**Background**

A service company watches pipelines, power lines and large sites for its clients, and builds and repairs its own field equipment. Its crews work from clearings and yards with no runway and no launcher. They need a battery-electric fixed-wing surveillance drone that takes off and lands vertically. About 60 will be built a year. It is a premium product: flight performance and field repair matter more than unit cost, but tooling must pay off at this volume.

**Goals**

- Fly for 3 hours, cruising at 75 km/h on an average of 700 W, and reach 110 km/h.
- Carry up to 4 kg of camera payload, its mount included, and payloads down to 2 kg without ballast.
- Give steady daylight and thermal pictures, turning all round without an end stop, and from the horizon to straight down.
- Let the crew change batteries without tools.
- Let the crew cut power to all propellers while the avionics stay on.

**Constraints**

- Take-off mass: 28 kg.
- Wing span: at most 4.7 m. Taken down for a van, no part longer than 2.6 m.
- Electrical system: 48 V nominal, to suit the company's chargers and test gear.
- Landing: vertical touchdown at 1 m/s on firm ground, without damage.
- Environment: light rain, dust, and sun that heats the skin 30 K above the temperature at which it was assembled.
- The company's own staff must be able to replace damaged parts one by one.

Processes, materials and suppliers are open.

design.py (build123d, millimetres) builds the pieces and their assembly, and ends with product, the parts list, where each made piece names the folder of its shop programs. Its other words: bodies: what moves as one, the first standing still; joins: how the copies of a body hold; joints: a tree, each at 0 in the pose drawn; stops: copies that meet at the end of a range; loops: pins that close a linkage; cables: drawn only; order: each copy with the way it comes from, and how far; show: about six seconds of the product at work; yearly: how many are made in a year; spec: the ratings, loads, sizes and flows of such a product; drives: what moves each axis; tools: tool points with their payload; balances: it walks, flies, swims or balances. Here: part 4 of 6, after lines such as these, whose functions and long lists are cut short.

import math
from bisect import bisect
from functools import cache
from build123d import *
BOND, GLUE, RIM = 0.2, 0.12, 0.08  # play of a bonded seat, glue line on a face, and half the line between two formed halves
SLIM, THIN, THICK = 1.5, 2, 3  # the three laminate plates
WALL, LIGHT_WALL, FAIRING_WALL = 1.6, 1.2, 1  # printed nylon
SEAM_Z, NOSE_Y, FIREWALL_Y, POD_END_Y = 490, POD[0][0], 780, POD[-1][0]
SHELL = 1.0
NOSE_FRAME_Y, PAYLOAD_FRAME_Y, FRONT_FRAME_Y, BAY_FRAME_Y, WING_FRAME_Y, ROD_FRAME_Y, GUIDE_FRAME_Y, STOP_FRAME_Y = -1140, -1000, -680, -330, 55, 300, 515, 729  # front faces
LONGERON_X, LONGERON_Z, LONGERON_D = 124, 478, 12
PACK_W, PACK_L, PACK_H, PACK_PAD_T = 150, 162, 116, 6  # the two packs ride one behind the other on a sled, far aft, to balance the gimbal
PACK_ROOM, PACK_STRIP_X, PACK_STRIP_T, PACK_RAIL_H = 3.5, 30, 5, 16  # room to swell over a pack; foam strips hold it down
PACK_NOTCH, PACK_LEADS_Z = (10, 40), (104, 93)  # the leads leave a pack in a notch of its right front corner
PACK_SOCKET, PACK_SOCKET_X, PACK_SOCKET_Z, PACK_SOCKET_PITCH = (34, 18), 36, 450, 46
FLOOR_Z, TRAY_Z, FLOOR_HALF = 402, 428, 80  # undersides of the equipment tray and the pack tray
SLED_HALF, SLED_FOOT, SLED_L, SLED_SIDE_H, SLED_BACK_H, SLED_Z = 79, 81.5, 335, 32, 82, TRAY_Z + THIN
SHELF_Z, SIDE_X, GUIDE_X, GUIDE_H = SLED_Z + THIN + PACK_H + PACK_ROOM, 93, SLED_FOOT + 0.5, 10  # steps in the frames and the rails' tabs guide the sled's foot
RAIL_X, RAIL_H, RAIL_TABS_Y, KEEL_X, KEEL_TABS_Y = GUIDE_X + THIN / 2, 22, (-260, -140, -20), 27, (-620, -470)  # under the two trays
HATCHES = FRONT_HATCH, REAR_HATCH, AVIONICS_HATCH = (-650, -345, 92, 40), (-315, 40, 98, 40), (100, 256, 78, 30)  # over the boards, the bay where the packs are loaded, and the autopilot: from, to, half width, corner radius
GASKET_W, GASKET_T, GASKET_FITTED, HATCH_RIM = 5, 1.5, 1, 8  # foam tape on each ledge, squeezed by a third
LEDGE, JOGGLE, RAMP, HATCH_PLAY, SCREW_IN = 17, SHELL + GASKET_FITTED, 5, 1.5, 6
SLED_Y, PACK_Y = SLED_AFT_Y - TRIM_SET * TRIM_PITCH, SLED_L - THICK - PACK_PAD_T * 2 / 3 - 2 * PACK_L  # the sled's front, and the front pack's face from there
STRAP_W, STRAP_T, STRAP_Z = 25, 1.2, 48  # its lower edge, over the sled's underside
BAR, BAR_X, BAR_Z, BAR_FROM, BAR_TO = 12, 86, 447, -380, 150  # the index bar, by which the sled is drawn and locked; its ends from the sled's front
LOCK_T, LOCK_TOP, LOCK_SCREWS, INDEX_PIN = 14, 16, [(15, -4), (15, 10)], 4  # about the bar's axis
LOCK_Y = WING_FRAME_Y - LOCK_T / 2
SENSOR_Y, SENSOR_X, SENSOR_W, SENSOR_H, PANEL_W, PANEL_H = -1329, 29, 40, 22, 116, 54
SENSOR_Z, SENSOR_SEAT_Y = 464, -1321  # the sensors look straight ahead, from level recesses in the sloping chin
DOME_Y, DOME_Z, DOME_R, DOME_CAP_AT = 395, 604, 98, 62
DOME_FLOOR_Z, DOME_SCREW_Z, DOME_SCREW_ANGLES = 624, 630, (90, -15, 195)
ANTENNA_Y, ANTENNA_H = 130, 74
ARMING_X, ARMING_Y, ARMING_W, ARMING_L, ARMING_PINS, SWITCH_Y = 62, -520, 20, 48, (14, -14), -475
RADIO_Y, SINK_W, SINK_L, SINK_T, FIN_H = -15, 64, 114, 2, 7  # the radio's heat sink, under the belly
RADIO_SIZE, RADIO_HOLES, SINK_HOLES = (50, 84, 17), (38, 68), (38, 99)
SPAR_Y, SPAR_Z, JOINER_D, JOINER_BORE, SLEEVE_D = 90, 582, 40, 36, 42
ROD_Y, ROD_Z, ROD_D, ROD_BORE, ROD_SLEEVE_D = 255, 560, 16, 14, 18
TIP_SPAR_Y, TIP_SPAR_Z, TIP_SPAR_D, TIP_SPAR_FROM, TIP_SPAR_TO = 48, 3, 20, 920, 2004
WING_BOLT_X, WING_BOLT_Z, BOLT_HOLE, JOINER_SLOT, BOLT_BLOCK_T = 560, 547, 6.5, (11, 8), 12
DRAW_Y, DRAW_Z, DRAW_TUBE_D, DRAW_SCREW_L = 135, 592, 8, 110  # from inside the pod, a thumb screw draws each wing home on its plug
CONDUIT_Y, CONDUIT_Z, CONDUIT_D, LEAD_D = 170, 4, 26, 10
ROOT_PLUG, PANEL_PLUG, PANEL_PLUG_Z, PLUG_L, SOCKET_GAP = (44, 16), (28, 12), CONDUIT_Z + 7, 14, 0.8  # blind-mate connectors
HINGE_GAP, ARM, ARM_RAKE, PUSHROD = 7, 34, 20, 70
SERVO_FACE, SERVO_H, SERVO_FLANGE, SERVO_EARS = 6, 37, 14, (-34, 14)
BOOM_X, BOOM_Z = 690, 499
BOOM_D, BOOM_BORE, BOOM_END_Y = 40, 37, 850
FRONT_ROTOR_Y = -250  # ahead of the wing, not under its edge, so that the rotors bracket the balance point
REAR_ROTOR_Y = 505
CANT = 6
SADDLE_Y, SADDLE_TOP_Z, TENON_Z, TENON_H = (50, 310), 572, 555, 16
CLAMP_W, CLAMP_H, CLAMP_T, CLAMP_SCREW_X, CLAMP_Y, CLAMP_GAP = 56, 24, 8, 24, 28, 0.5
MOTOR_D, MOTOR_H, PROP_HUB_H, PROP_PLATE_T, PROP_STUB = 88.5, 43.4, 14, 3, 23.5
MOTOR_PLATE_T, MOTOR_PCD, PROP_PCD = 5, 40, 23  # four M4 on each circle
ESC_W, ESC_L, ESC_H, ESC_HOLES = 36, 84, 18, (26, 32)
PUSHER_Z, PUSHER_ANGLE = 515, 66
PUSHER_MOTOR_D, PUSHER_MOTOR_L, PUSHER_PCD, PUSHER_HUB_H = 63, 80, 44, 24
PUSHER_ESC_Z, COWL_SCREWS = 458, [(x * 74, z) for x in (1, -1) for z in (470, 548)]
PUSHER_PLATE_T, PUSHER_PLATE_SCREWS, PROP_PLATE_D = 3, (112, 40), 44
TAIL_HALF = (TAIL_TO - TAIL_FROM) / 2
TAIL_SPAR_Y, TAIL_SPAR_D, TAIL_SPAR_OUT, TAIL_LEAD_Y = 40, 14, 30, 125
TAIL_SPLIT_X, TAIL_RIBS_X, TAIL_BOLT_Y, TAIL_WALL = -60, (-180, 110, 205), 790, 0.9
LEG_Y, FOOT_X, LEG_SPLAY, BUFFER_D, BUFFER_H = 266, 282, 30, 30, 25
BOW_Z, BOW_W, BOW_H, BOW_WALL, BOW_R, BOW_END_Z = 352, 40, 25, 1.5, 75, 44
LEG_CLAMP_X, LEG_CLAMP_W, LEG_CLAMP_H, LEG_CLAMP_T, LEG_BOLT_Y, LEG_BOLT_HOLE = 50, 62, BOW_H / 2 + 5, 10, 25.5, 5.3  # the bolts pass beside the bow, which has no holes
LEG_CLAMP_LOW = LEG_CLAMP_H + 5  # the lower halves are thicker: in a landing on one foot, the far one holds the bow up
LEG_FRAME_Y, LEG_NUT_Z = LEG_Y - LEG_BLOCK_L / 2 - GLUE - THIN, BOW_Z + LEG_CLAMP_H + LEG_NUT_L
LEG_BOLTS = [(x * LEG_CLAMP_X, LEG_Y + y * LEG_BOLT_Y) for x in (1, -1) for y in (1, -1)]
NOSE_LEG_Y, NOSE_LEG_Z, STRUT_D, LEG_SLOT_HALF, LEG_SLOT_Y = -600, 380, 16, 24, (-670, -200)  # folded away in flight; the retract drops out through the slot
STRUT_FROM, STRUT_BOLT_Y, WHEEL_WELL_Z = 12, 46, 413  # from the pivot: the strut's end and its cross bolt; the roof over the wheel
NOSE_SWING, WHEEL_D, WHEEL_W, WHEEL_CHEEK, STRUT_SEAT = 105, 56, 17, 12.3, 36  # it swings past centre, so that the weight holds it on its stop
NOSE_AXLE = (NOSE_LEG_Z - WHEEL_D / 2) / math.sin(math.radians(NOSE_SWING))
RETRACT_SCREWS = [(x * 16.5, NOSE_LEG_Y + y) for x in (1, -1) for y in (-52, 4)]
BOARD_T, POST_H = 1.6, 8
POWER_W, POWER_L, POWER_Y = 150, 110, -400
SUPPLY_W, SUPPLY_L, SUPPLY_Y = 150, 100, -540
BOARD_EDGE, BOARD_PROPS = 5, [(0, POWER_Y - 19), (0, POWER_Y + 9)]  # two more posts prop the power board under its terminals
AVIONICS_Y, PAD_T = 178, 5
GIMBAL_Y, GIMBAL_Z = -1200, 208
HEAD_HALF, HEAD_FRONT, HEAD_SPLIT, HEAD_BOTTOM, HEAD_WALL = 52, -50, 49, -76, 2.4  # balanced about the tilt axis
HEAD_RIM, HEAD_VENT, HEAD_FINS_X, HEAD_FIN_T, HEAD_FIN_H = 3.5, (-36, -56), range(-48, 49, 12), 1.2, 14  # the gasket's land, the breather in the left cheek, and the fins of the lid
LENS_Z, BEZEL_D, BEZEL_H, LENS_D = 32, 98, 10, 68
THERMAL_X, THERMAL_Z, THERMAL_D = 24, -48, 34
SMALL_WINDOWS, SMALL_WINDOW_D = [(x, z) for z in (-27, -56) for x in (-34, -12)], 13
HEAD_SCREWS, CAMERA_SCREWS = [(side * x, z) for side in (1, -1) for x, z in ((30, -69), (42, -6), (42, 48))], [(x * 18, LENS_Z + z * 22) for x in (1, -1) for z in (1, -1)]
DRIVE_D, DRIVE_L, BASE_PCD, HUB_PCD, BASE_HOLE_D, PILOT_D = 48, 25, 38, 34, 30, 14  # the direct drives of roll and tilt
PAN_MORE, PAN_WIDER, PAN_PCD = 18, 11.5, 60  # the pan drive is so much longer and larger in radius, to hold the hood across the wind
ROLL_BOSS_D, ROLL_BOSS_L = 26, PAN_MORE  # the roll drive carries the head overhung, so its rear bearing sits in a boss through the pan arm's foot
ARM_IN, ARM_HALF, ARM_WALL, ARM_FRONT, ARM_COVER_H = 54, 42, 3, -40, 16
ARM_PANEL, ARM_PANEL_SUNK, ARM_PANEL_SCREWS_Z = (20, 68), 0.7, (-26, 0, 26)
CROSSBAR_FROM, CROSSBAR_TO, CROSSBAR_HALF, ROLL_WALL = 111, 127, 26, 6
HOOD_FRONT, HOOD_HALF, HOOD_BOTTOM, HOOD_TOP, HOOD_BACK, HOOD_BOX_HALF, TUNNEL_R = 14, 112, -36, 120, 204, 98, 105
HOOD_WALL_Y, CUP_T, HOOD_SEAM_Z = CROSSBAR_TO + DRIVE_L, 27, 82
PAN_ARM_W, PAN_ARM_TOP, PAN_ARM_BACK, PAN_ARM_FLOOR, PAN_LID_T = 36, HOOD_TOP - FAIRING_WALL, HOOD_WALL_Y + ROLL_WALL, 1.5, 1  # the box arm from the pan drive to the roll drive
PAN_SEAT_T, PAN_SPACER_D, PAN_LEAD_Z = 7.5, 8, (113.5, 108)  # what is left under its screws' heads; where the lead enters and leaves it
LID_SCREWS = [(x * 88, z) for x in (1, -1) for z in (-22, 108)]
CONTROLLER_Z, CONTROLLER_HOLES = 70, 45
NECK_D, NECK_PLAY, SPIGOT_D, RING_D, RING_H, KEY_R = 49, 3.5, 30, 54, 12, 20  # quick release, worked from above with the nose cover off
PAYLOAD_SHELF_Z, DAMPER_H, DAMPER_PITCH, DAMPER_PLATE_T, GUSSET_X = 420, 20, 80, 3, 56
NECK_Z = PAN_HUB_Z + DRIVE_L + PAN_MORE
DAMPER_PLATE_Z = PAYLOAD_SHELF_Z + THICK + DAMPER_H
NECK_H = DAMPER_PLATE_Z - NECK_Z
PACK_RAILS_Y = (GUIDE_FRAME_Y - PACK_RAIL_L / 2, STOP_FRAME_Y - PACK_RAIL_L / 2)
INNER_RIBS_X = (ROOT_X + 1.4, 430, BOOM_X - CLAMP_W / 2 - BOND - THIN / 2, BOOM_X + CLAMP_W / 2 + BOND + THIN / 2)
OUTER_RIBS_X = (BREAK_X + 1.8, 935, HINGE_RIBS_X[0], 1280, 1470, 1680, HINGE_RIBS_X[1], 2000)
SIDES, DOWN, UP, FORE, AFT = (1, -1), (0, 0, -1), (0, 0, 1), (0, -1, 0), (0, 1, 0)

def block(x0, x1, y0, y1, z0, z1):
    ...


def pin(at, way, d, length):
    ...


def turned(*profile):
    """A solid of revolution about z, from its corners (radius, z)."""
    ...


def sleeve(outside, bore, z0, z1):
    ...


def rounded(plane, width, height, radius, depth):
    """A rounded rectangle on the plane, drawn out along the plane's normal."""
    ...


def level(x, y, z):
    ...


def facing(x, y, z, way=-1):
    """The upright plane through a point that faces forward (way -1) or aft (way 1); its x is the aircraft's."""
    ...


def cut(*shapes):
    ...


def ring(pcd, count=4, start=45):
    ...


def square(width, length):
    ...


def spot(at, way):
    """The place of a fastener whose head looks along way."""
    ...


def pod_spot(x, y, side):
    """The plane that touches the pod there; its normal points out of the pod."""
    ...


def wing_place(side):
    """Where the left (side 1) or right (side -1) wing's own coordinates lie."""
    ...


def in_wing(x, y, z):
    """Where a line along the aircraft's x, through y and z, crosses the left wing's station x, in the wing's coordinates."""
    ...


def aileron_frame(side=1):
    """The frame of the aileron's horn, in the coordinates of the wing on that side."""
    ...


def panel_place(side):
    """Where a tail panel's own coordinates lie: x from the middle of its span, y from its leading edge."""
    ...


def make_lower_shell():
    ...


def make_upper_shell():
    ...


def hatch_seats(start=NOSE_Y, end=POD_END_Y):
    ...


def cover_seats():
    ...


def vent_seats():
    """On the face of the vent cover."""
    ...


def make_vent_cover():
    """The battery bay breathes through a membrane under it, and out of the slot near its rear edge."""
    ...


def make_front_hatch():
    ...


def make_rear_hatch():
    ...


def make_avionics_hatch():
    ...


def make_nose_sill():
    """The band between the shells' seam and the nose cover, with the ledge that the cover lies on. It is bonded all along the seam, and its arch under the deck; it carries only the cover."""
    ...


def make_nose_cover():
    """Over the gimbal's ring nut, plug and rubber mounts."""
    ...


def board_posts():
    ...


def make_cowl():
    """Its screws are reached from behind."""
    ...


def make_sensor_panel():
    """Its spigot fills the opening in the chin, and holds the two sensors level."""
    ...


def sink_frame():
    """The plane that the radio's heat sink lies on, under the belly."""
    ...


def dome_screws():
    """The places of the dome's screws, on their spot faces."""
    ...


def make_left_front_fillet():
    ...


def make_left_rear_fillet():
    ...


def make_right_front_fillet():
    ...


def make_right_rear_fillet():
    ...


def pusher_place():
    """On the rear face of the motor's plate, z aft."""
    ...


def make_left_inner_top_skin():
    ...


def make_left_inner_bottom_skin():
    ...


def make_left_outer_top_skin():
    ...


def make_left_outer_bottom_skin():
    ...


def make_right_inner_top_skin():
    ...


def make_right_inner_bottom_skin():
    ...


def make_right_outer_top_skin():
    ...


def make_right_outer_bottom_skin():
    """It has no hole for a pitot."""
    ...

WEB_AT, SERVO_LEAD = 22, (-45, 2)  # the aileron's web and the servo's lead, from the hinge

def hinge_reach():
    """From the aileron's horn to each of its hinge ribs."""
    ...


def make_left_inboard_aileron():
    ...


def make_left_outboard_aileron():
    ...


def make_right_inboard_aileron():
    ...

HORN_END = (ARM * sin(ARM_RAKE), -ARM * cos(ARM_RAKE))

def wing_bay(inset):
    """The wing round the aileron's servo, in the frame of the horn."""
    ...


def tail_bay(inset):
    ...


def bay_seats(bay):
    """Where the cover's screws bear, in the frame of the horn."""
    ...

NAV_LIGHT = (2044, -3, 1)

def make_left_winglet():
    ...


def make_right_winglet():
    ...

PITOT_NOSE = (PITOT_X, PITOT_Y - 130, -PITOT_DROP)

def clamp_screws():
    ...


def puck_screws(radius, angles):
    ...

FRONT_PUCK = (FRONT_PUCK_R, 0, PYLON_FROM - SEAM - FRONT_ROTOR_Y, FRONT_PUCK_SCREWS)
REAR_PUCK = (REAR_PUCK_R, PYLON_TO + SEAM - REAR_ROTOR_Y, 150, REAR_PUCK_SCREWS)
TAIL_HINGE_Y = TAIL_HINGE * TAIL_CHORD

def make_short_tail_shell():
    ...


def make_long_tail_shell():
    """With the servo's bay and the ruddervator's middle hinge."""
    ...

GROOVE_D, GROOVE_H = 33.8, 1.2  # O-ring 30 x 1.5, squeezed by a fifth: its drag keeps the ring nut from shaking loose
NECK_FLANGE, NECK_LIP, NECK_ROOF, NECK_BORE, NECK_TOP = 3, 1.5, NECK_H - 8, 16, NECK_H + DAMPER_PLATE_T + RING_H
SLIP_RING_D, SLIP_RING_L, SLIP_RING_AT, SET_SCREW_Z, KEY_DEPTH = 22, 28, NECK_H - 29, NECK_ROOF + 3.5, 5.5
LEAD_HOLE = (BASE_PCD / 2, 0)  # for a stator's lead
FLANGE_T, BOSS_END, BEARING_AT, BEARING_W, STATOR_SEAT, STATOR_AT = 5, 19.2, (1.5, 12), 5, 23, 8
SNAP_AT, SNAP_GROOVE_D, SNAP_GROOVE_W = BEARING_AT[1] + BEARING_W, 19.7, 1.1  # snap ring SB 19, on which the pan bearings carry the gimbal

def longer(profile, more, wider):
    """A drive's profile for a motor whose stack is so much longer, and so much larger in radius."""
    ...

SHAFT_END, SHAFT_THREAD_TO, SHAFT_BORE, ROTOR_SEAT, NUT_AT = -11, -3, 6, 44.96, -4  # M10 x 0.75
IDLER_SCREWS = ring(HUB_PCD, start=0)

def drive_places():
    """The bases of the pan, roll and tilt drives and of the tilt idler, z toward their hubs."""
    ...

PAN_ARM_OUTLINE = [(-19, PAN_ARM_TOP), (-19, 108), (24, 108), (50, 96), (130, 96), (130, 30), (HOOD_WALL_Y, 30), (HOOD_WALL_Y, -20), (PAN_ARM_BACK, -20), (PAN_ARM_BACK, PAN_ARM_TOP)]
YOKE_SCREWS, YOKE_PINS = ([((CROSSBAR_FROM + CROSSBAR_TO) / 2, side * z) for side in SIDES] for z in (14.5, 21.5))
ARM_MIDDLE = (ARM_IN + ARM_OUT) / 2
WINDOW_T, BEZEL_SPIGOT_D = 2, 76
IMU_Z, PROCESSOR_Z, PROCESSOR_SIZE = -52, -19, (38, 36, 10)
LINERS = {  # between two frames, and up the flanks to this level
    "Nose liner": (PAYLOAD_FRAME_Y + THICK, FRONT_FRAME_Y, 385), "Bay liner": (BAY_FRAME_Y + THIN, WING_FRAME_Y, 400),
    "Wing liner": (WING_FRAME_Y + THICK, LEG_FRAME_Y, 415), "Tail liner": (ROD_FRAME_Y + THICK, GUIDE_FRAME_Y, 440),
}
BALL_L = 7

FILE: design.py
def make_pushrod():
    with BuildPart() as rod:
        add(pin((0, 0, 0), FORE, 3, PUSHROD))
        for y, way in ((0, FORE), (-PUSHROD, AFT)):
            add([pin((-2, y, 0), (1, 0, 0), 8.5, 4), pin((0, y, 0), way, 3.9, 16)])
            cut(pin((-3, y, 0), (1, 0, 0), 5.56, 6))
    return rod.part


def make_rod_ball():
    """The ball of a rod end with its two collars, along z."""
    with BuildPart() as ball_end:
        add(turned((1.55, -BALL_L / 2), (3.2, -BALL_L / 2), (3.2, -2.1), (2.75, -2.1), (2.75, 2.1), (3.2, 2.1), (3.2, BALL_L / 2), (1.55, BALL_L / 2)))
    return ball_end.part


def make_case(width, length, height, radius=3):
    with BuildPart() as case:
        add(rounded(Plane.XY, width, length, radius, height))
    return case.part


def make_pack():
    """From its front face. A strap handle lies in a recess of its top."""
    top = level(0, PACK_L / 2, PACK_H)
    with BuildPart() as pack:
        add(rounded(level(0, PACK_L / 2, 0), PACK_W, PACK_L, 6, PACK_H))
        chamfer(pack.edges().group_by(Axis.Z)[0] + pack.edges().group_by(Axis.Z)[-1], 4)
        cut(rounded(top, 36, 120, 6, -10), block(-PACK_W, PACK_NOTCH[0] - PACK_W / 2, 0, PACK_NOTCH[1], PACK_LEADS_Z[1] - 7, PACK_H))
        add(rounded(top.offset(-2), 22, 124, 1, -2))
    return pack.part


PACK_POLE, PACK_SOCKET_BACK, PACK_SOCKET_OUT, PACK_PLUG_L = 8, 14, 10, 30
PACK_SOCKET_FLOOR, PACK_PIN_L = -8, 13


def make_pack_socket():
    """The aircraft's side, its flange's back on z = 0. Its two pins end 5 inside the shroud, with a wall between them; one corner of its mouth is filled, as a key."""
    width, height = PACK_SOCKET
    with BuildPart() as socket:
        add([rounded(level(0, 0, -PACK_SOCKET_BACK), width, height, 4, PACK_SOCKET_BACK + PACK_SOCKET_OUT), rounded(Plane.XY, PACK_SOCKET_PITCH + 9, height - 6, 4, THIN)])
        cut(rounded(level(0, 0, PACK_SOCKET_FLOOR), width - 3, height - 3, 2.5, 30) - [block(width / 2 - 4, width, height / 2 - 4, height, -20, 30), block(-0.8, 0.8, -height, height, -20, 30)])
        add([pin((side * PACK_POLE, 0, PACK_SOCKET_FLOOR), UP, 10, PACK_PIN_L) for side in SIDES])
        cut(*(pin((x, y, 0), UP, 3.2, THIN) for x, y in ring(PACK_SOCKET_PITCH, 2, 0)))
    return socket.part


def make_pack_plug():
    """The live side, in its socket's coordinates. Its sprung sleeves lie 3 deep in two insulating tubes, out of reach of a finger or a tool."""
    width, height = PACK_SOCKET
    with BuildPart() as plug:
        add(rounded(level(0, 0, PACK_SOCKET_FLOOR), width - 3.4, height - 3.4, 2.3, PACK_SOCKET_OUT + 1 - PACK_SOCKET_FLOOR))
        cut(block(width / 2 - 4.2, width, height / 2 - 4.2, height, -20, 20), block(-1, 1, -height, height, -20, 20))
        add(rounded(level(0, 0, PACK_SOCKET_OUT + 0.5), width, height, 4, PACK_PLUG_L - PACK_SOCKET_OUT - 0.5))  # grip
        cut(*(pin((side * PACK_POLE, 0, PACK_SOCKET_FLOOR), UP, d, depth) for side in SIDES for d, depth in ((10, PACK_PIN_L + 1), (10.4, 3))))
    return plug.part


def make_radio():
    """Its base on z = 0."""
    with BuildPart() as radio:
        add(make_case(*RADIO_SIZE))
        cut(*(pin((x, y, 0), UP, 3, 6) for x, y in square(*RADIO_HOLES)))
    return radio.part


def make_heat_sink():
    """Its fins lie along the airstream."""
    with BuildPart() as sink:
        add(block(-SINK_W / 2, SINK_W / 2, -SINK_L / 2, SINK_L / 2, 0, SINK_T))
        add([block(x - 0.5, x + 0.5, -SINK_L / 2, SINK_L / 2, SINK_T, SINK_T + FIN_H) for x in (-31.5, -25.5, -12.5, -6, 0, 6, 12.5, 25.5, 31.5)])
        cut(*(pin((x, y, 0), UP, 3.4, SINK_T) for x, y in square(*RADIO_HOLES) + square(*SINK_HOLES)))
    return sink.part


def make_autopilot():
    with BuildPart() as unit:
        add([rounded(Plane.XY, 44, 94, 4, 17), rounded(level(0, 0, 17), 38, 38, 3, 20)])
        cut(*(block(x - 6, x + 6, y - 2, y + 2, 12, 17) for x in (-12, 12) for y in (-41, -33, -25, 25, 33, 41)))
    return unit.part


def make_gnss():
    with BuildPart() as unit:
        add(turned((0, 0), (36, 0), (36, 10), (30, 19), (0, 22)))
    return unit.part


def make_antenna():
    """z away from the belly, y forward."""
    with BuildPart() as antenna:
        for z, y, chord, thick in ((0, 0, 104, 24), (12, -2, 78, 19), (40, -6, 60, 17), (ANTENNA_H - 8, -10, 48, 15), (ANTENNA_H, -11, 26, 8)):
            with BuildSketch(level(0, y, z)):
                Ellipse(thick / 2, chord / 2)
        loft()
        add(pin((0, 0, 0), DOWN, 10, 12))
    return antenna.part


SHANK, TRUNNION_PIN = 21, 8


def make_retract_case():
    """About its pivot; its top is screwed under the tray. Its chin is the stop of the lowered leg."""
    top = FLOOR_Z - NOSE_LEG_Z
    with BuildPart() as case:
        with BuildSketch(Plane.YZ):
            Polygon((-62, top), (-62, -12), (-30, -34), (-12, -34), (12, -12), (12, top), align=None)
        extrude(amount=22, both=True)
        cut(Rot(-NOSE_SWING, 0, 0) * block(-11.1, 11.1, 0, 60, -SHANK / 2, 40), block(-11.1, 11.1, 0, 13, -13, 14), pin((-11.1, 0, 0), (1, 0, 0), 24, 22.2), pin((-20, 0, 0), (1, 0, 0), TRUNNION_PIN + 0.06, 40))
        cut(*(pin((x, y - NOSE_LEG_Y, top), DOWN, 4, 10) for x, y in RETRACT_SCREWS))
    return case.part


def make_retract_trunnion():
    with BuildPart() as trunnion:
        add([pin((-11, 0, 0), (1, 0, 0), 23, 22), pin((-19.8, 0, 0), (1, 0, 0), TRUNNION_PIN, 39.6), block(-SHANK / 2, SHANK / 2, 0, STRUT_BOLT_Y + 10, -SHANK / 2, SHANK / 2)])
        cut(pin((0, STRUT_FROM, 0), AFT, STRUT_D + 0.06, 60), pin((-SHANK, STRUT_BOLT_Y, 0), (1, 0, 0), 3.1, 2 * SHANK))
    return trunnion.part


def make_nose_strut():
    """Along z. It stands on the floor of the trunnion's socket; a cross bolt keeps it there."""
    with BuildPart() as strut:
        add(sleeve(STRUT_D, STRUT_D - 3, 0, NOSE_AXLE - STRUT_SEAT - STRUT_FROM))
        cut(pin((-STRUT_D, 0, STRUT_BOLT_Y - STRUT_FROM), (1, 0, 0), 3.1, 2 * STRUT_D))
    return strut.part


def make_plug(width, height):
    """Its nose points toward -z. Its contacts float in the housing, and its taper finds the socket."""
    with BuildPart() as plug:
        add([rounded(Plane.XY, width, height, 4, PLUG_L), rounded(Plane.XY, width - 5, height - 5, 3, -8 - SOCKET_GAP)])
        chamfer(plug.faces().sort_by(Axis.Z)[0].edges(), 1.5)
    return plug.part


def make_socket(width, height):
    """In the plug's coordinates."""
    with BuildPart() as socket:
        add(rounded(level(0, 0, -SOCKET_GAP), width, height, 4, SOCKET_GAP - PLUG_L))
        cut(rounded(level(0, 0, -SOCKET_GAP), width - 4.2, height - 4.2, 3.4, -8))
        chamfer(socket.faces().sort_by(Axis.Z)[-1].inner_wires()[0].edges(), 1)
    return socket.part


PAYLOAD_THREAD, PAYLOAD_SOCKET_TOP = (3, 12), 46  # M12 x 1


def make_payload_plug():
    """Its flange's underside on z = 0."""
    with BuildPart() as plug:
        add(turned((0, -8), (NECK_BORE / 2 - 0.05, -8), (NECK_BORE / 2 - 0.05, 0), (9, 0), (9, 2), (6, 2), (6, PAYLOAD_THREAD[1]), (0, PAYLOAD_THREAD[1])))
    return plug.part


def make_payload_socket():
    """In the plug's coordinates."""
    start, end = PAYLOAD_THREAD
    with BuildPart() as socket:
        add(turned((6, start), (7.5, start), (7.5, 16), (7, 16), (7, 36), (5, PAYLOAD_SOCKET_TOP), (0, PAYLOAD_SOCKET_TOP), (0, end), (6, end)))
    return socket.part


ARMING_Z, ARMING_SOCKET_H, ARMING_PLUG_H = 333, 20, 14


def make_arming_socket():
    with BuildPart() as socket:
        add(rounded(Plane.XY, ARMING_W, ARMING_L, 2, ARMING_SOCKET_H))
        cut(*(pin((0, y, 0), UP, 10, 14) for y in ARMING_PINS), pin((0, 0, 0), UP, 4, 9))
    return socket.part


def make_arming_plug():
    """A thumb screw locks it."""
    with BuildPart() as plug:
        add([rounded(Plane.XY, ARMING_W, ARMING_L, 2, -ARMING_PLUG_H), *(pin((0, y, 0), UP, 10, 13) for y in ARMING_PINS)])
        cut(pin((0, 0, 0), DOWN, 4.3, ARMING_PLUG_H))
    return plug.part


def make_safety_switch():
    with BuildPart() as switch:
        add(turned((0, -14), (3.5, -14), (3.5, 0), (5.5, 0), (5.5, 2), (3, 2), (3, 8), (0, 8)))
    return switch.part


def make_obstacle_sensor():
    with BuildPart() as sensor:
        add([rounded(Plane.XY, SENSOR_W, SENSOR_H, 10, 2.5), rounded(Plane.XY, SENSOR_W - 2, SENSOR_H - 2, 9, -20)])
        cut(rounded(level(0, 0, 0.5), SENSOR_W - 6, SENSOR_H - 6, 7.1, 3))
    return sensor.part


def make_nav_light():
    with BuildPart() as light:
        add(turned((0, -16), (4, -16), (4, 1), (3.2, 3), (1.6, 4.4), (0, 4.8)))
    return light.part


def make_pitot():
    with BuildPart() as probe:
        add(turned((0, -16), (4, -16), (4, 20), (3, 30), (3, 84), (1.2, 92), (0, 92)))
    return probe.part


DAMPER_STUD = 7


def make_damper():
    with BuildPart() as damper:
        add(turned((0, -DAMPER_STUD), (2, -DAMPER_STUD), (2, 0), (8, 0), (8, 3), (6.5, DAMPER_H / 2), (8, DAMPER_H - 3), (8, DAMPER_H), (0, DAMPER_H)))
        cut(pin((0, 0, DAMPER_H), DOWN, 4, 6))
    return damper.part


SLIP_RING_STUB = 12  # it stands in a soft sleeve in the pan shaft, which takes the run-out


def make_slip_ring_stator():
    with BuildPart() as stator:
        add(turned((3.03, 0), (SLIP_RING_D / 2, 0), (SLIP_RING_D / 2, SLIP_RING_L), (0, SLIP_RING_L), (0, 24), (3.03, 24)))
    return stator.part


def make_slip_ring_rotor():
    with BuildPart() as rotor:
        add(turned((0, -SLIP_RING_STUB), (2, -SLIP_RING_STUB), (2.5, 1 - SLIP_RING_STUB), (2.5, -2), (3, -2), (3, 23.8), (0, 23.8)))
    return rotor.part


def make_drive_stator(more=0, wider=0):
    """Frameless, twelve wound teeth; in the base's coordinates."""
    with BuildPart() as stator:
        add(turned(*longer([(STATOR_SEAT / 2, STATOR_AT), (14, STATOR_AT), (14, 6.4), (19, 6.4), (19, STATOR_AT), (20.5, STATOR_AT), (20.5, 16), (19, 16), (19, 18), (14, 18), (14, 16), (STATOR_SEAT / 2, 16)], more, wider)))
        cut(*(Rot(0, 0, 30 * k) * block(14.5 + wider, 21 + wider, -0.6, 0.6, 6, 19 + more) for k in range(12)))
        if wider:
            cut(*(pin((x, y, 0), UP, 10, 19 + more) for x, y in ring(37, 6, 30)))
    return stator.part


def make_drive_rotor(more=0, wider=0):
    with BuildPart() as rotor:
        add(turned(*longer([(20.9, 7.5), (22.5, 7.5), (22.5, 6), (DRIVE_D / 2 - 0.5, 6), (DRIVE_D / 2 - 0.5, 22.5), (22.5, 22.5), (22.5, 16.5), (20.9, 16.5)], more, wider)))
    return rotor.part


def make_encoder_ring():
    with BuildPart() as magnet:
        add(turned((5.03, BEARING_AT[0]), (6.4, BEARING_AT[0]), (6.4, -2.3), (13, -2.3), (13, NUT_AT), (5.03, NUT_AT)))
    return magnet.part


def make_gimbal_controller():
    with BuildPart() as unit:
        add([rounded(Plane.XY, 54, 54, 3, BOARD_T), rounded(level(0, 0, BOARD_T), 36, 48, 2, 8)])
        cut(*(pin((x, y, 0), UP, 3.2, 2) for x, y in square(CONTROLLER_HOLES, CONTROLLER_HOLES)))
    return unit.part


def make_zoom_camera():
    """Its back on z = 0."""
    with BuildPart() as camera:
        add([rounded(Plane.XY, 50, 60, 3, 70), turned((0, 70), (24.5, 70), (24.5, 97), (21, 97), (20, 94), (0, 96))])
        cut(*(pin((x, z - LENS_Z, 0), UP, 3, 6) for x, z in CAMERA_SCREWS))
    return camera.part


def make_lens_module(lens_d, width, height, depth, lenses=(0,)):
    """Lens barrels that end on z = 0, and the case behind them."""
    with BuildPart() as module:
        add([rounded(level(0, 0, -16), width, height, 2, -depth), *(pin((x, 0, 0), DOWN, lens_d, 16) for x in lenses)])
    return module.part


# ---------------------------------------------------------------- where the copies lie (of a pair, the left one comes first)

HOME, GIMBAL = [Location()], Pos(0, GIMBAL_Y, GIMBAL_Z)
ON_EDGE = Plane.YZ.location  # a flat piece stood across the span
WINGS, PANELS, DRIVES = [wing_place(side) for side in SIDES], [panel_place(side) for side in SIDES], drive_places()
HINGES = [wing * aileron_frame(side).location for side, wing in zip(SIDES, WINGS)] + [panel * Pos(0, TAIL_HINGE_Y, 0) for panel in PANELS]
HANDS = (1, -1, 1, 1)  # the side of its horn on which each servo lies
LINKAGES = list(zip(HINGES, HANDS))
ROTORS = [(1, FRONT_ROTOR_Y, 24), (-1, FRONT_ROTOR_Y, 16), (1, REAR_ROTOR_Y, 24), (-1, REAR_ROTOR_Y, 100)]  # side, station, angle of the blades
MOUNTS = [Pos(side * BOOM_X, y, BOOM_Z) * Rot(0, -side * CANT, 0) for side, y, _ in ROTORS]
MOTOR_Z = -CLAMP_H - MOTOR_PLATE_T
HUBS = [mount * Pos(0, 0, MOTOR_Z - MOTOR_H) * Rot(0, 0, angle) for mount, (_, _, angle) in zip(MOUNTS, ROTORS)]
BOOMS = [Pos(side * BOOM_X, 0, BOOM_Z) for side in SIDES]
PUCKS = [Pos(side * BOOM_X, y, BOOM_Z) for side, y, _ in ROTORS]
SADDLES = [Pos(side * BOOM_X, y, BOOM_Z) * Rot(0, 0, 90 - 90 * side) * facing(0, CLAMP_T / 2, 0).location for side in SIDES for y in SADDLE_Y]
PUSHER = pusher_place() * Pos(0, 0, PUSHER_MOTOR_L) * Rot(0, 0, -PUSHER_ANGLE)
PUSHER_ESC = facing(0, FIREWALL_Y - THICK, PUSHER_ESC_Z).location * Rot(0, 0, 90)
NOSE_LEG = Pos(0, NOSE_LEG_Y, NOSE_LEG_Z)
AXLE = NOSE_LEG * spot((0, NOSE_AXLE, 0), (1, 0, 0))
SINK, ARMING = sink_frame().location, Pos(ARMING_X, ARMING_Y, ARMING_Z)
PACK_SOCKETS = [facing(side * PACK_SOCKET_X, BAY_FRAME_Y + THIN, PACK_SOCKET_Z, 1).location for side in SIDES]
HATCH_SEATS = [seat.location for seat in hatch_seats(*FRONT_HATCH[:2]) + vent_seats() + cover_seats()]
STUD_SEATS = [seat.location for seat in hatch_seats(REAR_HATCH[0])]  # the two hatches that are opened in the field need no tool
SLED, LOCK = Pos(0, SLED_Y, SLED_Z), facing(BAR_X, WING_FRAME_Y, BAR_Z).location
DRAW_TO = (WINGS[0] * Pos(in_wing(INNER_RIBS_X[0] - THIN / 2, DRAW_Y, DRAW_Z))).position.X  # the root rib's inboard face
SENSORS = [facing(side * SENSOR_X, SENSOR_SEAT_Y, SENSOR_Z).location for side in SIDES]
ROOT_PLUG_X, PANEL_PLUG_X = INNER_RIBS_X[0] - THIN / 2, OUTER_RIBS_X[0] - THIN / 2
ROOT_PLUGS, PANEL_PLUGS = ([wing * Plane((side * x, CONDUIT_Y, z), AFT, (side, 0, 0)).location for side, wing in zip(SIDES, WINGS)] for x, z in ((ROOT_PLUG_X, CONDUIT_Z), (PANEL_PLUG_X, PANEL_PLUG_Z)))
BOOM_ENDS = [boom * facing(0, BOOM_END_Y, 0).location for boom in BOOMS]
FLIP, BOARD_Z = Rot(180, 0, 0), FLOOR_Z + THIN + POST_H
NECK, MOUNT = Pos(0, GIMBAL_Y, NECK_Z), Pos(0, GIMBAL_Y, DAMPER_PLATE_Z + DAMPER_PLATE_T)
DAMPERS = [Pos(x, GIMBAL_Y + y, PAYLOAD_SHELF_Z) for x, y in square(DAMPER_PITCH, DAMPER_PITCH)]
TURNED_OVER, DRIVE_MORE = [GIMBAL, GIMBAL * Rot(0, 180, 0)], (PAN_MORE, 0, 0, 0)
DRIVE_BACK = (0, ROLL_BOSS_L, 0, 0)
DRIVE_REARS = [drive * Pos(0, 0, -back) for drive, back in zip(DRIVES, DRIVE_BACK)]


def upright(y, thickness):
    return [facing(0, y + thickness, 0).location]


def under_tray(x, z, thickness):
    return [Pos(side * x - thickness / 2, 0, z) * ON_EDGE for side in SIDES]


def ribs_at(x):
    return [wing * Pos(side * x - THIN / 2, 0, 0) * ON_EDGE for side, wing in zip(SIDES, WINGS)]


def tubes_at(y, z):
    return [Pos(0, y, z) * Rot(0, 0, 90 - 90 * side) for side in SIDES]


def at_draw(x, way):
    """On the line of each wing's draw screw, looking outward (way 1) or inward."""
    return [Plane((side * x, DRAW_Y, DRAW_Z), UP, (side * way, 0, 0)).location for side in SIDES]


def handed(hand):
    return Rot(0, 90 - 90 * hand, 0)


def on_head(x, y, z):
    """Looking forward, from a point of the gimbal."""
    return GIMBAL * facing(x, y, z).location


def pattern(places, points, z=0.0, turn=Location()):
    return [place * Pos(x, y, z) * turn for place in places for x, y in points]


def rod_ends(x):
    """On each pushrod's two pins, x from the horn toward the servo, looking that way."""
    return [hinge * spot((hand * x, HORN_END[0] - back, HORN_END[1]), (hand, 0, 0)) for hinge, hand in LINKAGES for back in (PUSHROD, 0)]


AT = {
    # pod
    "Lower shell": HOME, "Upper shell": HOME, "Front hatch": HOME, "Rear hatch": HOME, "Avionics hatch": HOME, "Cowl": HOME, "Sensor panel": HOME, "Gimbal well": HOME, "Switch pad": HOME,
    "Nose sill": HOME, "Nose cover": HOME, "Nose gasket": HOME, "Front gasket": HOME, "Rear gasket": HOME, "Avionics gasket": HOME, "Left pod strip": HOME, "Right pod strip": HOME, "Radio frame": HOME,
    "Wheel well": HOME, "Vent cover": HOME, "Bay membrane": HOME, **dict.fromkeys(LINERS, HOME),
    "Dome": HOME, "Dome cap": HOME, "Dome base": HOME, "Left front fillet": HOME, "Left rear fillet": HOME, "Right front fillet": HOME, "Right rear fillet": HOME,
    "Payload frame": upright(PAYLOAD_FRAME_Y, THICK), "Front frame": upright(FRONT_FRAME_Y, THIN), "Bay frame": upright(BAY_FRAME_Y, THIN),
    "Wing frame": upright(WING_FRAME_Y, THICK), "Rod frame": upright(ROD_FRAME_Y, THICK), "Guide frame": upright(GUIDE_FRAME_Y, THIN), "Stop frame": upright(STOP_FRAME_Y, THIN), "Firewall": upright(FIREWALL_Y - THICK, THICK),
    "Nose frame": upright(NOSE_FRAME_Y, THIN), "Front leg frame": upright(LEG_FRAME_Y, THIN),
    "Leg keel": under_tray(KEEL_X, FLOOR_Z, SLIM), "Tray rail": under_tray(RAIL_X, TRAY_Z, THIN),
    "Side frame": [Pos(side * (SIDE_X + THICK / 2) - THICK / 2, 0, 0) * ON_EDGE for side in SIDES],
    "Longeron": [spot((side * LONGERON_X, PAYLOAD_FRAME_Y - 4, LONGERON_Z), AFT) for side in SIDES],
    "Equipment tray": [Pos(0, 0, FLOOR_Z)], "Pack tray": [Pos(0, 0, TRAY_Z)], "Avionics shelf": [Pos(0, 0, SHELF_Z)],
    "Hatch screw": [seat * Pos(0, 0, 0.03) for seat in HATCH_SEATS],
    "Hatch nut plate": [seat * Pos(0, 0, -JOGGLE - SHELL - 0.15) * FLIP for seat in HATCH_SEATS],
    "Hatch stud": [seat * Pos(0, 0, 0.03) for seat in STUD_SEATS], "Stud receptacle": [seat * Pos(0, 0, -JOGGLE - SHELL - 0.15) * FLIP for seat in STUD_SEATS],
    "Dome screw": [plane.location for plane in dome_screws()],
    "Cowl screw": [facing(x, FIREWALL_Y + THICK, z, 1).location for x, z in COWL_SCREWS], "Cowl nut plate": [facing(x, FIREWALL_Y - THICK, z).location for x, z in COWL_SCREWS],
    "Obstacle sensor": SENSORS, "Sensor window": [sensor * Pos(0, 0, 0.5) for sensor in SENSORS],
    # supply and avionics
    "Pack": [SLED * Pos(0, PACK_Y + k * PACK_L, THIN) for k in (1, 0)],
    "Pack rail": [Pos(side * PACK_STRIP_X, y, SHELF_Z) for y in PACK_RAILS_Y for side in SIDES],
    "Pack strip": [Pos(side * PACK_STRIP_X, y, SHELF_Z - PACK_STRIP_T) for y in (AVIONICS_Y, *PACK_RAILS_Y) for side in SIDES],
    "Pack socket": PACK_SOCKETS, "Pack plug": PACK_SOCKETS, "Pack socket screw": pattern(PACK_SOCKETS, ring(PACK_SOCKET_PITCH, 2, 0), THIN), "Pack socket nut": pattern(PACK_SOCKETS, ring(PACK_SOCKET_PITCH, 2, 0), -THIN, FLIP),
    "Pack sled": [SLED], "Pack pad": [SLED * facing(0, SLED_L - THICK, STRAP_Z + STRAP_W / 2).location],
    "Pack strap": [SLED], "Strap buckle": [SLED * facing(0, PACK_Y - STRAP_T, STRAP_Z + STRAP_W / 2).location],
    "Index bar": [Pos(BAR_X, SLED_Y, BAR_Z)], "Lock block": [LOCK], "Lock screw": pattern([LOCK], LOCK_SCREWS, -THICK, FLIP), "Index plunger": [Pos(BAR_X, LOCK_Y, BAR_Z + LOCK_TOP)],
    "Board post": pattern(HOME, board_posts() + BOARD_PROPS, FLOOR_Z + THIN),
    "Power board": [Pos(0, POWER_Y, BOARD_Z)], "Supply board": [Pos(0, SUPPLY_Y, BOARD_Z)],
    "Board screw": pattern(HOME, board_posts(), BOARD_Z + BOARD_T),
    "Avionics pad": [Pos(0, AVIONICS_Y, SHELF_Z + THIN)], "Autopilot": [Pos(0, AVIONICS_Y, SHELF_Z + THIN + PAD_T)],
    "Radio": [SINK * FLIP], "Heat sink": [SINK], "Radio screw": pattern([SINK], square(*RADIO_HOLES), SINK_T), "Heat sink screw": pattern([SINK], square(*SINK_HOLES), SINK_T),
    "Satellite receiver": [Pos(0, DOME_Y, DOME_FLOOR_Z)],
    "Antenna": [pod_spot(0, ANTENNA_Y, -1).offset(0.15).location],
    "Arming socket": [ARMING], "Arming plug": [ARMING], "Arming screw": [ARMING * Pos(0, 0, -ARMING_PLUG_H) * FLIP],
    "Safety switch": [Pos(ARMING_X, SWITCH_Y, 348) * FLIP],
    # cruise drive
    "Pusher stator": [pusher_place()], "Pusher rotor": [PUSHER * Pos(0, 0, -PUSHER_MOTOR_L)],
    "Pusher propeller": [PUSHER * Pos(0, 0, PUSHER_HUB_H / 2) * FLIP], "Spinner": [PUSHER * Pos(0, 0, PUSHER_HUB_H)],
    "Spinner screw": pattern([PUSHER], ring(PROP_PCD), PUSHER_HUB_H + PROP_PLATE_T),
    "Pusher plate": [pusher_place() * FLIP], "Pusher plate screw": pattern([pusher_place()], square(*PUSHER_PLATE_SCREWS)),
    "Pusher nut plate": pattern([pusher_place()], square(*PUSHER_PLATE_SCREWS), -PUSHER_PLATE_T - THICK, FLIP),
    "Pusher motor screw": pattern([pusher_place()], ring(PUSHER_PCD), -PUSHER_PLATE_T, FLIP),
    "Pusher controller screw": pattern([PUSHER_ESC], square(*ESC_HOLES), -THICK, FLIP),
    # legs
    "Leg bow": HOME, "Leg pad": HOME, "Leg block": HOME,
    "Foot": [Pos(side * FOOT_X, LEG_Y, 0) * Rot(0, 0, 90 - 90 * side) for side in SIDES],
    "Foot pad": [Pos(side * (FOOT_X + 1), LEG_Y, 0) for side in SIDES], "Foot insert": [Pos(side * (FOOT_X + 1), LEG_Y, BUFFER_H) * FLIP for side in SIDES],
    "Leg clamp": [Pos(side * LEG_CLAMP_X - LEG_CLAMP_T / 2, LEG_Y, BOW_Z) * ON_EDGE for side in SIDES],
    "Lower leg clamp": [Pos(side * LEG_CLAMP_X - LEG_CLAMP_T / 2, LEG_Y, BOW_Z) * ON_EDGE * Rot(0, 0, 180) for side in SIDES],
    "Leg bolt": pattern(HOME, LEG_BOLTS, BOW_Z - LEG_CLAMP_LOW, FLIP),
    "Leg nut": pattern(HOME, LEG_BOLTS, LEG_NUT_Z),
    "Retract case": [NOSE_LEG], "Retract trunnion": [NOSE_LEG],
    "Retract screw": pattern(HOME, RETRACT_SCREWS, FLOOR_Z + THIN),
    "Strut bolt": [NOSE_LEG * spot((SHANK / 2, STRUT_BOLT_Y, 0), (1, 0, 0))], "Strut nut": [NOSE_LEG * spot((-SHANK / 2, STRUT_BOLT_Y, 0), (-1, 0, 0))],
    "Nose strut": [NOSE_LEG * facing(0, STRUT_FROM, 0, 1).location], "Nose foot": [NOSE_LEG * facing(0, NOSE_AXLE, 0).location],
    "Nose wheel": [AXLE], "Axle screw": [AXLE * Pos(0, 0, WHEEL_CHEEK)], "Axle nut": [AXLE * Pos(0, 0, -WHEEL_CHEEK) * FLIP],
    # wing
    "Joiner": [Pos(0, SPAR_Y, SPAR_Z)], "Pod sleeve": [Pos(0, SPAR_Y, SPAR_Z)], "Rear rod": [Pos(0, ROD_Y, ROD_Z)], "Pod rod sleeve": [Pos(0, ROD_Y, ROD_Z)],
    "Wing sleeve": tubes_at(SPAR_Y, SPAR_Z), "Outer spar": tubes_at(SPAR_Y, SPAR_Z), "Wing rod sleeve": tubes_at(ROD_Y, ROD_Z), "Rear pin": tubes_at(ROD_Y, ROD_Z),
    "Tip spar": [wing * place for wing, place in zip(WINGS, tubes_at(TIP_SPAR_Y, TIP_SPAR_Z))],
    **{f"{name} {piece}": [wing] for name, wing in zip(("Left", "Right"), WINGS) for piece in (*(f"{panel} {side} {layer}" for panel in ("inner", "outer") for side in ("top", "bottom") for layer in ("skin", "core")),
       "boom doubler", "inner strip", "outer strip", "winglet", "inboard aileron", "outboard aileron")},
    "Draw screw": at_draw(SIDE_X, -1), "Draw tube": at_draw(SIDE_X + THICK, 1), "Draw nut plate": at_draw(DRAW_TO + THIN + GLUE, 1),
    **dict(zip(INNER_RIBS := ["Root rib", "Inner rib", "Inboard boom rib", "Outboard boom rib"], map(ribs_at, INNER_RIBS_X))),
    **dict(zip(OUTER_RIBS := ["Break rib", "Pin rib", "Inboard hinge rib", "Spar end rib", "Middle rib", "Servo rib", "Outboard hinge rib", "Tip rib"], map(ribs_at, OUTER_RIBS_X))),
    "Aileron web": [hinge * Pos(0, -WEB_AT, 0) * Rot(0, 0, 90 - 90 * hand) * facing(0, SLIM / 2, 0).location for hinge, hand in LINKAGES[:2]], "Aileron fork": HINGES[:2],
    "Bolt block": [Pos(side * WING_BOLT_X - BOLT_BLOCK_T / 2, SPAR_Y, SPAR_Z) * ON_EDGE for side in SIDES],
    "Wing bolt insert": [Pos(side * WING_BOLT_X, SPAR_Y, SPAR_Z) for side in SIDES],
    "Wing bolt": [Pos(side * WING_BOLT_X, SPAR_Y, WING_BOLT_Z) * FLIP for side in SIDES],
    "Wing plug": ROOT_PLUGS, "Wing socket": ROOT_PLUGS, "Panel plug": PANEL_PLUGS + BOOM_ENDS, "Panel socket": PANEL_PLUGS + BOOM_ENDS,
    "Red light": [WINGS[0] * spot(NAV_LIGHT, FORE)], "Green light": [WINGS[1] * spot((-NAV_LIGHT[0], *NAV_LIGHT[1:]), FORE)],
    "Pitot mast": WINGS[:1], "Pitot": [WINGS[0] * spot(PITOT_NOSE, FORE)],
    # tail
    "Short tail shell": PANELS, "Long tail shell": PANELS,
    "Tail spar": [panel * Pos(0, TAIL_SPAR_Y, 0) for panel in PANELS],
    "Tail apex": HOME, "Left tail socket": HOME, "Right tail socket": HOME,
    "Tail bolt": [boom * Pos(0, TAIL_BOLT_Y, 24) for boom in BOOMS], "Tail nut": [boom * Pos(0, TAIL_BOLT_Y, -24) * FLIP for boom in BOOMS],  # a pin in double shear; its lock nut is only nipped
    "Ruddervator": [hinge * handed(hand) for hinge in HINGES[2:] for hand in SIDES],
    # the four linkages: left and right aileron, left and right ruddervator
    "Aileron tube": HINGES[:2], "Ruddervator tube": HINGES[2:],
    "Aileron horn": [hinge * Pos(-THICK / 2, 0, 0) * ON_EDGE for hinge in HINGES[:2]],
    "Ruddervator horn": [hinge * Pos(-THICK / 2, 0, 0) * ON_EDGE for hinge in HINGES[2:]],

    "Hinge bush": [hinge * spot((way * reach, 0, 0), (way, 0, 0)) for hinge, reach in zip(HINGES, [hinge_reach() - 1] * 2 + [TAIL_HALF + BOND / 2] * 2) for way in SIDES],
    "Left servo frame": HINGES[:1], "Right servo frame": HINGES[1:2],
    "Left servo cover": HINGES[:1], "Right servo cover": HINGES[1:2], "Tail servo cover": HINGES[2:],
    "Servo case": [hinge * Pos(0, -PUSHROD, 0) * handed(hand) for hinge, hand in LINKAGES],
    "Servo output": [hinge * Pos(0, -PUSHROD, 0) * Rot(ARM_RAKE - 90, 0, 0) * handed(hand) for hinge, hand in LINKAGES],
    "Servo screw": [hinge * spot((hand * SERVO_FLANGE, ear - PUSHROD, 0), (-hand, 0, 0)) for hinge, hand in LINKAGES for ear in SERVO_EARS],
    "Cover screw": [hinge * Pos(hand * x, y, z) * FLIP for (hinge, hand), bay in zip(LINKAGES, (wing_bay, wing_bay, tail_bay, tail_bay)) for x, y, z in bay_seats(bay)],
    "Pushrod": [hinge * Pos(-hand * (THICK + BALL_L) / 2, *HORN_END) for hinge, hand in LINKAGES],
    "Rod ball": rod_ends(-(THICK + BALL_L) / 2), "Rod screw": [place * FLIP for place in rod_ends(-THICK / 2 - BALL_L)], "Rod nut": rod_ends(THICK / 2),
    # booms: front left, front right, rear left, rear right
    "Boom": BOOMS, "Boom bung": BOOM_ENDS, "Pylon": BOOMS, "Saddle": SADDLES,
    "Clamp": [mount * facing(0, y + CLAMP_T / 2, 0).location * Rot(0, 0, turn) for mount in MOUNTS for turn in (180, 0) for y in (-CLAMP_Y, CLAMP_Y)] + [saddle * Rot(0, 0, 180) for saddle in SADDLES],
    "Boom pin": [mount * Pos(0, -side * CLAMP_Y, CLAMP_H) * FLIP for mount, (side, _, _) in zip(MOUNTS, ROTORS)] + [boom * Pos(0, SADDLE_Y[0], -CLAMP_H) for boom in BOOMS],
    "Saddle screw": [saddle * spot((side * CLAMP_SCREW_X, -CLAMP_H, CLAMP_T / 2), FORE) for saddle in SADDLES for side in SIDES],
    "Motor plate": [mount * Pos(0, 0, MOTOR_Z) for mount in MOUNTS], "Controller plate": [mount * Pos(0, 0, CLAMP_H) for mount in MOUNTS],
    "Clamp screw": pattern(MOUNTS, clamp_screws(), CLAMP_H + THIN),
    "Speed controller": [mount * Pos(0, 0, CLAMP_H + THIN) for mount in MOUNTS] + [PUSHER_ESC],
    "Controller screw": pattern(MOUNTS, square(*ESC_HOLES), CLAMP_H, FLIP),
    "Lift stator": [mount * Pos(0, 0, MOTOR_Z) * FLIP for mount in MOUNTS], "Lift rotor": [hub * Pos(0, 0, MOTOR_H) * FLIP for hub in HUBS],
    "Motor screw": pattern(MOUNTS, ring(MOTOR_PCD), -CLAMP_H),
    "Clockwise propeller": [HUBS[k] * Pos(0, 0, -PROP_HUB_H / 2) for k in (1, 2)], "Anticlockwise propeller": [HUBS[k] * Pos(0, 0, -PROP_HUB_H / 2) for k in (0, 3)],
    "Propeller plate": [hub * Pos(0, 0, -PROP_HUB_H - PROP_PLATE_T) for hub in HUBS] + [PUSHER * Pos(0, 0, PUSHER_HUB_H)],
    "Propeller screw": pattern(HUBS, ring(PROP_PCD), -PROP_HUB_H - PROP_PLATE_T, FLIP), "Propeller nut": pattern(HUBS, [(0, 0)], -PROP_HUB_H - PROP_PLATE_T, FLIP),
    "Front pod top": PUCKS[:2], "Front pod bottom": PUCKS[:2], "Rear pod top": PUCKS[2:], "Rear pod bottom": PUCKS[2:],
    "Pod screw": [puck * plane.location for puck, sizes in zip(PUCKS, (FRONT_PUCK, FRONT_PUCK, REAR_PUCK, REAR_PUCK)) for plane in puck_screws(sizes[0], sizes[3])],
    # gimbal mount
    "Payload shelf": [Pos(0, GIMBAL_Y, PAYLOAD_SHELF_Z)],
    "Payload gusset": [Pos(side * GUSSET_X - THICK / 2, GIMBAL_Y, PAYLOAD_SHELF_Z) * ON_EDGE for side in SIDES],
    "Damper": [place * Pos(0, 0, THICK) for place in DAMPERS], "Damper nut plate": [place * FLIP * Rot(0, 0, 90) for place in DAMPERS], "Damper screw": pattern([MOUNT], square(DAMPER_PITCH, DAMPER_PITCH)),
    "Damper plate": [Pos(0, GIMBAL_Y, DAMPER_PLATE_Z)], "Gimbal ring": [MOUNT], "O-ring": [MOUNT * Pos(0, 0, GROOVE_H / 2)],
    "Gimbal neck": [NECK], "Key pin": [NECK * Pos(0, KEY_R, NECK_H - KEY_DEPTH)], **dict.fromkeys(("Payload plug", "Payload socket"), [NECK * Pos(0, 0, NECK_TOP)]),
    **dict.fromkeys(("Slip ring stator", "Slip ring rotor"), [NECK * Pos(0, 0, SLIP_RING_AT)]), "Slip ring sleeve": [NECK], "Slip ring screw": [NECK * spot((SLIP_RING_D / 2 + 12, 0, SET_SCREW_Z), (1, 0, 0))],
    # gimbal drives: pan, roll, tilt, and the tilt idler
    "Long drive base": DRIVES[:1], "Long drive hub": DRIVES[:1], "Long drive stator": DRIVES[:1], "Long drive rotor": DRIVES[:1],
    "Roll drive base": DRIVES[1:2], "Roll drive hub": DRIVES[1:2],
    "Drive base": DRIVES[2:], "Drive hub": DRIVES[2:], "Drive stator": DRIVES[1:3], "Drive rotor": DRIVES[1:3], "Encoder head": DRIVE_REARS[:3], "Encoder ring": DRIVE_REARS[:3],
    "Lead sleeve": pattern(DRIVES[:3], [LEAD_HOLE]),
    "Idler spacer": [DRIVES[3] * Pos(0, 0, NUT_AT)], "Idler screw": pattern(DRIVES[3:], IDLER_SCREWS, DRIVE_L - FLANGE_T, FLIP),
    **dict.fromkeys(("Bearing outer", "Bearing inner"), [drive * Pos(0, 0, z) for drive, more, back in zip(DRIVES, DRIVE_MORE, DRIVE_BACK) for z in (BEARING_AT[0] - back, BEARING_AT[1] + more)]),
    **dict.fromkeys(("Long bearing spacer", "Long inner spacer"), pattern(DRIVE_REARS[:2], [(0, 0)], BEARING_AT[0] + BEARING_W)),
    **dict.fromkeys(("Bearing spacer", "Inner spacer"), pattern(DRIVES[2:], [(0, 0)], BEARING_AT[0] + BEARING_W)),
    "Snap ring": [drive * Pos(0, 0, SNAP_AT + more) for drive, more in zip(DRIVES, DRIVE_MORE)], "Shaft nut": pattern(DRIVE_REARS, [(0, 0)], NUT_AT, FLIP),
    "Base screw": pattern(DRIVES[:1], ring(PAN_PCD), -NECK_FLANGE, FLIP),
    "Roll screw": pattern(DRIVES[1:2], ring(BASE_PCD), -ROLL_WALL, FLIP) + pattern(DRIVES[1:2], ring(HUB_PCD), DRIVE_L + ROLL_WALL),
    "Arm cover screw": pattern(DRIVES[2:], ring(BASE_PCD), -ARM_WALL - 4, FLIP),
    "Pan spacer": pattern([GIMBAL], ring(HUB_PCD), PAN_ARM_TOP), "Pan hub screw": pattern([GIMBAL], ring(HUB_PCD), PAN_ARM_TOP - PAN_SEAT_T, FLIP),
    "Hub screw": pattern(DRIVES[2:3], ring(HUB_PCD), DRIVE_L + HEAD_WALL), "Lead seal": pattern(DRIVES[2:], [(0, 0)], SHAFT_END),
    # gimbal links
    "Pan cup": [GIMBAL * Pos(0, 0, HOOD_TOP)], "Hood": [GIMBAL], "Hood lid": [on_head(0, HOOD_BACK + SLIM, 0)], "Yoke bar": [GIMBAL], "Yoke arm": TURNED_OVER, "Arm cover": TURNED_OVER,
    "Pan arm": [GIMBAL * Pos(-PAN_ARM_W / 2, 0, 0) * ON_EDGE], "Pan arm lid": [GIMBAL * Pos(PAN_ARM_W / 2 + GLUE, 0, 0) * ON_EDGE], "Arm bush": [GIMBAL * facing(0, PAN_ARM_BACK, PAN_LEAD_Z[1], 1).location],
    "Arm plug": [GIMBAL * facing(0, PAN_ARM_OUTLINE[0][0], PAN_LEAD_Z[0], 1).location],
    "Arm panel": (ARM_PANELS := [place * facing(ARM_MIDDLE, ARM_FRONT + ARM_PANEL_SUNK, 0).location for place in TURNED_OVER]),
    "Arm panel screw": pattern(ARM_PANELS, [(0, z) for z in ARM_PANEL_SCREWS_Z], LIGHT_WALL),
    "Lid screw": [GIMBAL * facing(x, HOOD_BACK + SLIM, z, 1).location for x, z in LID_SCREWS],
    "Gimbal controller": [GIMBAL * facing(0, HOOD_WALL_Y + 13, CONTROLLER_Z, 1).location],
    "Gimbal board screw": [GIMBAL * facing(x, HOOD_WALL_Y + 13 + BOARD_T, CONTROLLER_Z + z, 1).location for x, z in square(CONTROLLER_HOLES, CONTROLLER_HOLES)],
    "Yoke insert": [place * spot((ARM_IN, y, z), (1, 0, 0)) for place in TURNED_OVER for y, z in YOKE_SCREWS],
    "Yoke pin": [place * spot((ARM_IN - 4, y, z), (1, 0, 0)) for place in TURNED_OVER for y, z in YOKE_PINS],
    "Yoke screw": [place * spot((ARM_IN + 4, y, z), (1, 0, 0)) for place in TURNED_OVER for y, z in YOKE_SCREWS],
    "Head front": [GIMBAL], "Head lid": [on_head(0, HEAD_SPLIT, 0) * Rot(0, 180, 0)], "Head gasket": [on_head(0, HEAD_SPLIT - GASKET_FITTED + GASKET_T, 0)],
    "Head vent": [GIMBAL * spot((HEAD_HALF, *HEAD_VENT), (1, 0, 0))],
    "Head insert": [on_head(x, HEAD_SPLIT, z) * FLIP for x, z in HEAD_SCREWS] + pattern(DRIVES[3:], IDLER_SCREWS, DRIVE_L, FLIP),
    "Head screw": [on_head(x, HEAD_SPLIT + THIN, z) * FLIP for x, z in HEAD_SCREWS],
    "Zoom camera": [on_head(0, HEAD_SPLIT, LENS_Z)], "Camera screw": [on_head(x, HEAD_SPLIT + THIN, z) * FLIP for x, z in CAMERA_SCREWS],
    "Inertial unit": [on_head(0, HEAD_SPLIT, IMU_Z)], "Video processor": [on_head(0, HEAD_SPLIT, PROCESSOR_Z)],
    "Lens bezel": [on_head(0, HEAD_FRONT, LENS_Z)], "Main window": [on_head(0, HEAD_FRONT - BEZEL_H + 4, LENS_Z)],
    "Thermal window": [on_head(THERMAL_X, HEAD_FRONT, THERMAL_Z)], "Thermal camera": [on_head(THERMAL_X, HEAD_FRONT + 1, THERMAL_Z)],
    "Small window": [on_head(x, HEAD_FRONT + WINDOW_T + 1, z) for x, z in SMALL_WINDOWS],
    "Wide camera": [on_head(SMALL_WINDOWS[0][0], HEAD_FRONT + 4, SMALL_WINDOWS[0][1])], "Illuminator": [on_head(SMALL_WINDOWS[1][0], HEAD_FRONT + 4, SMALL_WINDOWS[1][1])],
    "Rangefinder": [on_head((SMALL_WINDOWS[2][0] + SMALL_WINDOWS[3][0]) / 2, HEAD_FRONT + 4, SMALL_WINDOWS[2][1])],
}


def placed(piece, name):
    return [place * piece for place in AT[name]]


CAP_SCREWS = {  # ISO 4762: thread, length. Those without a lock nut are set with threadlocker, and so are the drives' shaft nuts
    "Spinner screw": (4, 35), "Pusher plate screw": (4, 12), "Cowl screw": (3, 12), "Pack socket screw": (3, 10), "Radio screw": (3, 6),
    "Pusher motor screw": (4, 8), "Pusher controller screw": (3, 8), "Leg bolt": (5, 50), "Retract screw": (4, 10), "Axle screw": (4, 30), "Wing bolt": (5, 25), "Tail bolt": (4, 55),
    "Rod screw": (3, 16), "Saddle screw": (3, 35), "Clamp screw": (3, 55), "Controller screw": (3, 6), "Motor screw": (4, 10), "Propeller screw": (4, 25), "Damper screw": (4, 8),
    "Idler screw": (3, 10), "Base screw": (3, 8), "Arm cover screw": (3, 12), "Pan hub screw": (3, 40), "Hub screw": (3, 8), "Yoke screw": (3, 10), "Head screw": (3, 8), "Camera screw": (3, 6),
    "Roll screw": (3, 10), "Lock screw": (4, 12), "Strut bolt": (3, 30),
}
TAPPING_SCREWS = {
    "Dome screw": (2.2, 6.5), "Board screw": (2.9, 9.5), "Servo screw": (2.9, 9.5), "Cover screw": (2.2, 6.5), "Pod screw": (2.2, 6.5), "Lid screw": (2.9, 9.5), "Gimbal board screw": (2.9, 9.5),
    "Heat sink screw": (2.9, 9.5), "Arm panel screw": (2.2, 6.5),
}


if __name__ == "__main__":
    assembly = Compound(children=[
        *placed(make_lower_shell(), "Lower shell"),  # Lower shell
        *placed(make_upper_shell(), "Upper shell"),  # Upper shell
        *placed(make_left_inner_top_skin(), "Left inner top skin"),  # Left inner top skin
        *placed(make_left_inner_bottom_skin(), "Left inner bottom skin"),  # Left inner bottom skin
        *placed(make_left_outer_top_skin(), "Left outer top skin"),  # Left outer top skin
        *placed(make_left_outer_bottom_skin(), "Left outer bottom skin"),  # Left outer bottom skin
        *placed(make_right_inner_top_skin(), "Right inner top skin"),  # Right inner top skin
        *placed(make_right_inner_bottom_skin(), "Right inner bottom skin"),  # Right inner bottom skin
        *placed(make_right_outer_top_skin(), "Right outer top skin"),  # Right outer top skin
        *placed(make_right_outer_bottom_skin(), "Right outer bottom skin"),  # Right outer bottom skin
        *placed(make_front_hatch(), "Front hatch"),  # Front hatch
        *placed(make_rear_hatch(), "Rear hatch"),  # Rear hatch
        *placed(make_avionics_hatch(), "Avionics hatch"),  # Avionics hatch
        *placed(make_nose_sill(), "Nose sill"),  # Nose sill
        *placed(make_nose_cover(), "Nose cover"),  # Nose cover
        *placed(make_vent_cover(), "Vent cover"),  # Vent cover
        *placed(make_short_tail_shell(), "Short tail shell"),  # Short tail shell
        *placed(make_long_tail_shell(), "Long tail shell"),  # Long tail shell
        *placed(make_cowl(), "Cowl"),  # Cowl
        *placed(make_sensor_panel(), "Sensor panel"),  # Sensor panel
        *placed(make_left_front_fillet(), "Left front fillet"),  # Left front fillet
        *placed(make_left_rear_fillet(), "Left rear fillet"),  # Left rear fillet
        *placed(make_right_front_fillet(), "Right front fillet"),  # Right front fillet
        *placed(make_right_rear_fillet(), "Right rear fillet"),  # Right rear fillet
        *placed(make_left_winglet(), "Left winglet"),  # Left winglet
        *placed(make_right_winglet(), "Right winglet"),  # Right winglet
        *placed(make_left_inboard_aileron(), "Left inboard aileron"),  # Left inboard aileron
        *placed(make_left_outboard_aileron(), "Left outboard aileron"),  # Left outboard aileron
        *placed(make_right_inboard_aileron(), "Right inboard aileron"),  # Right inboard aileron
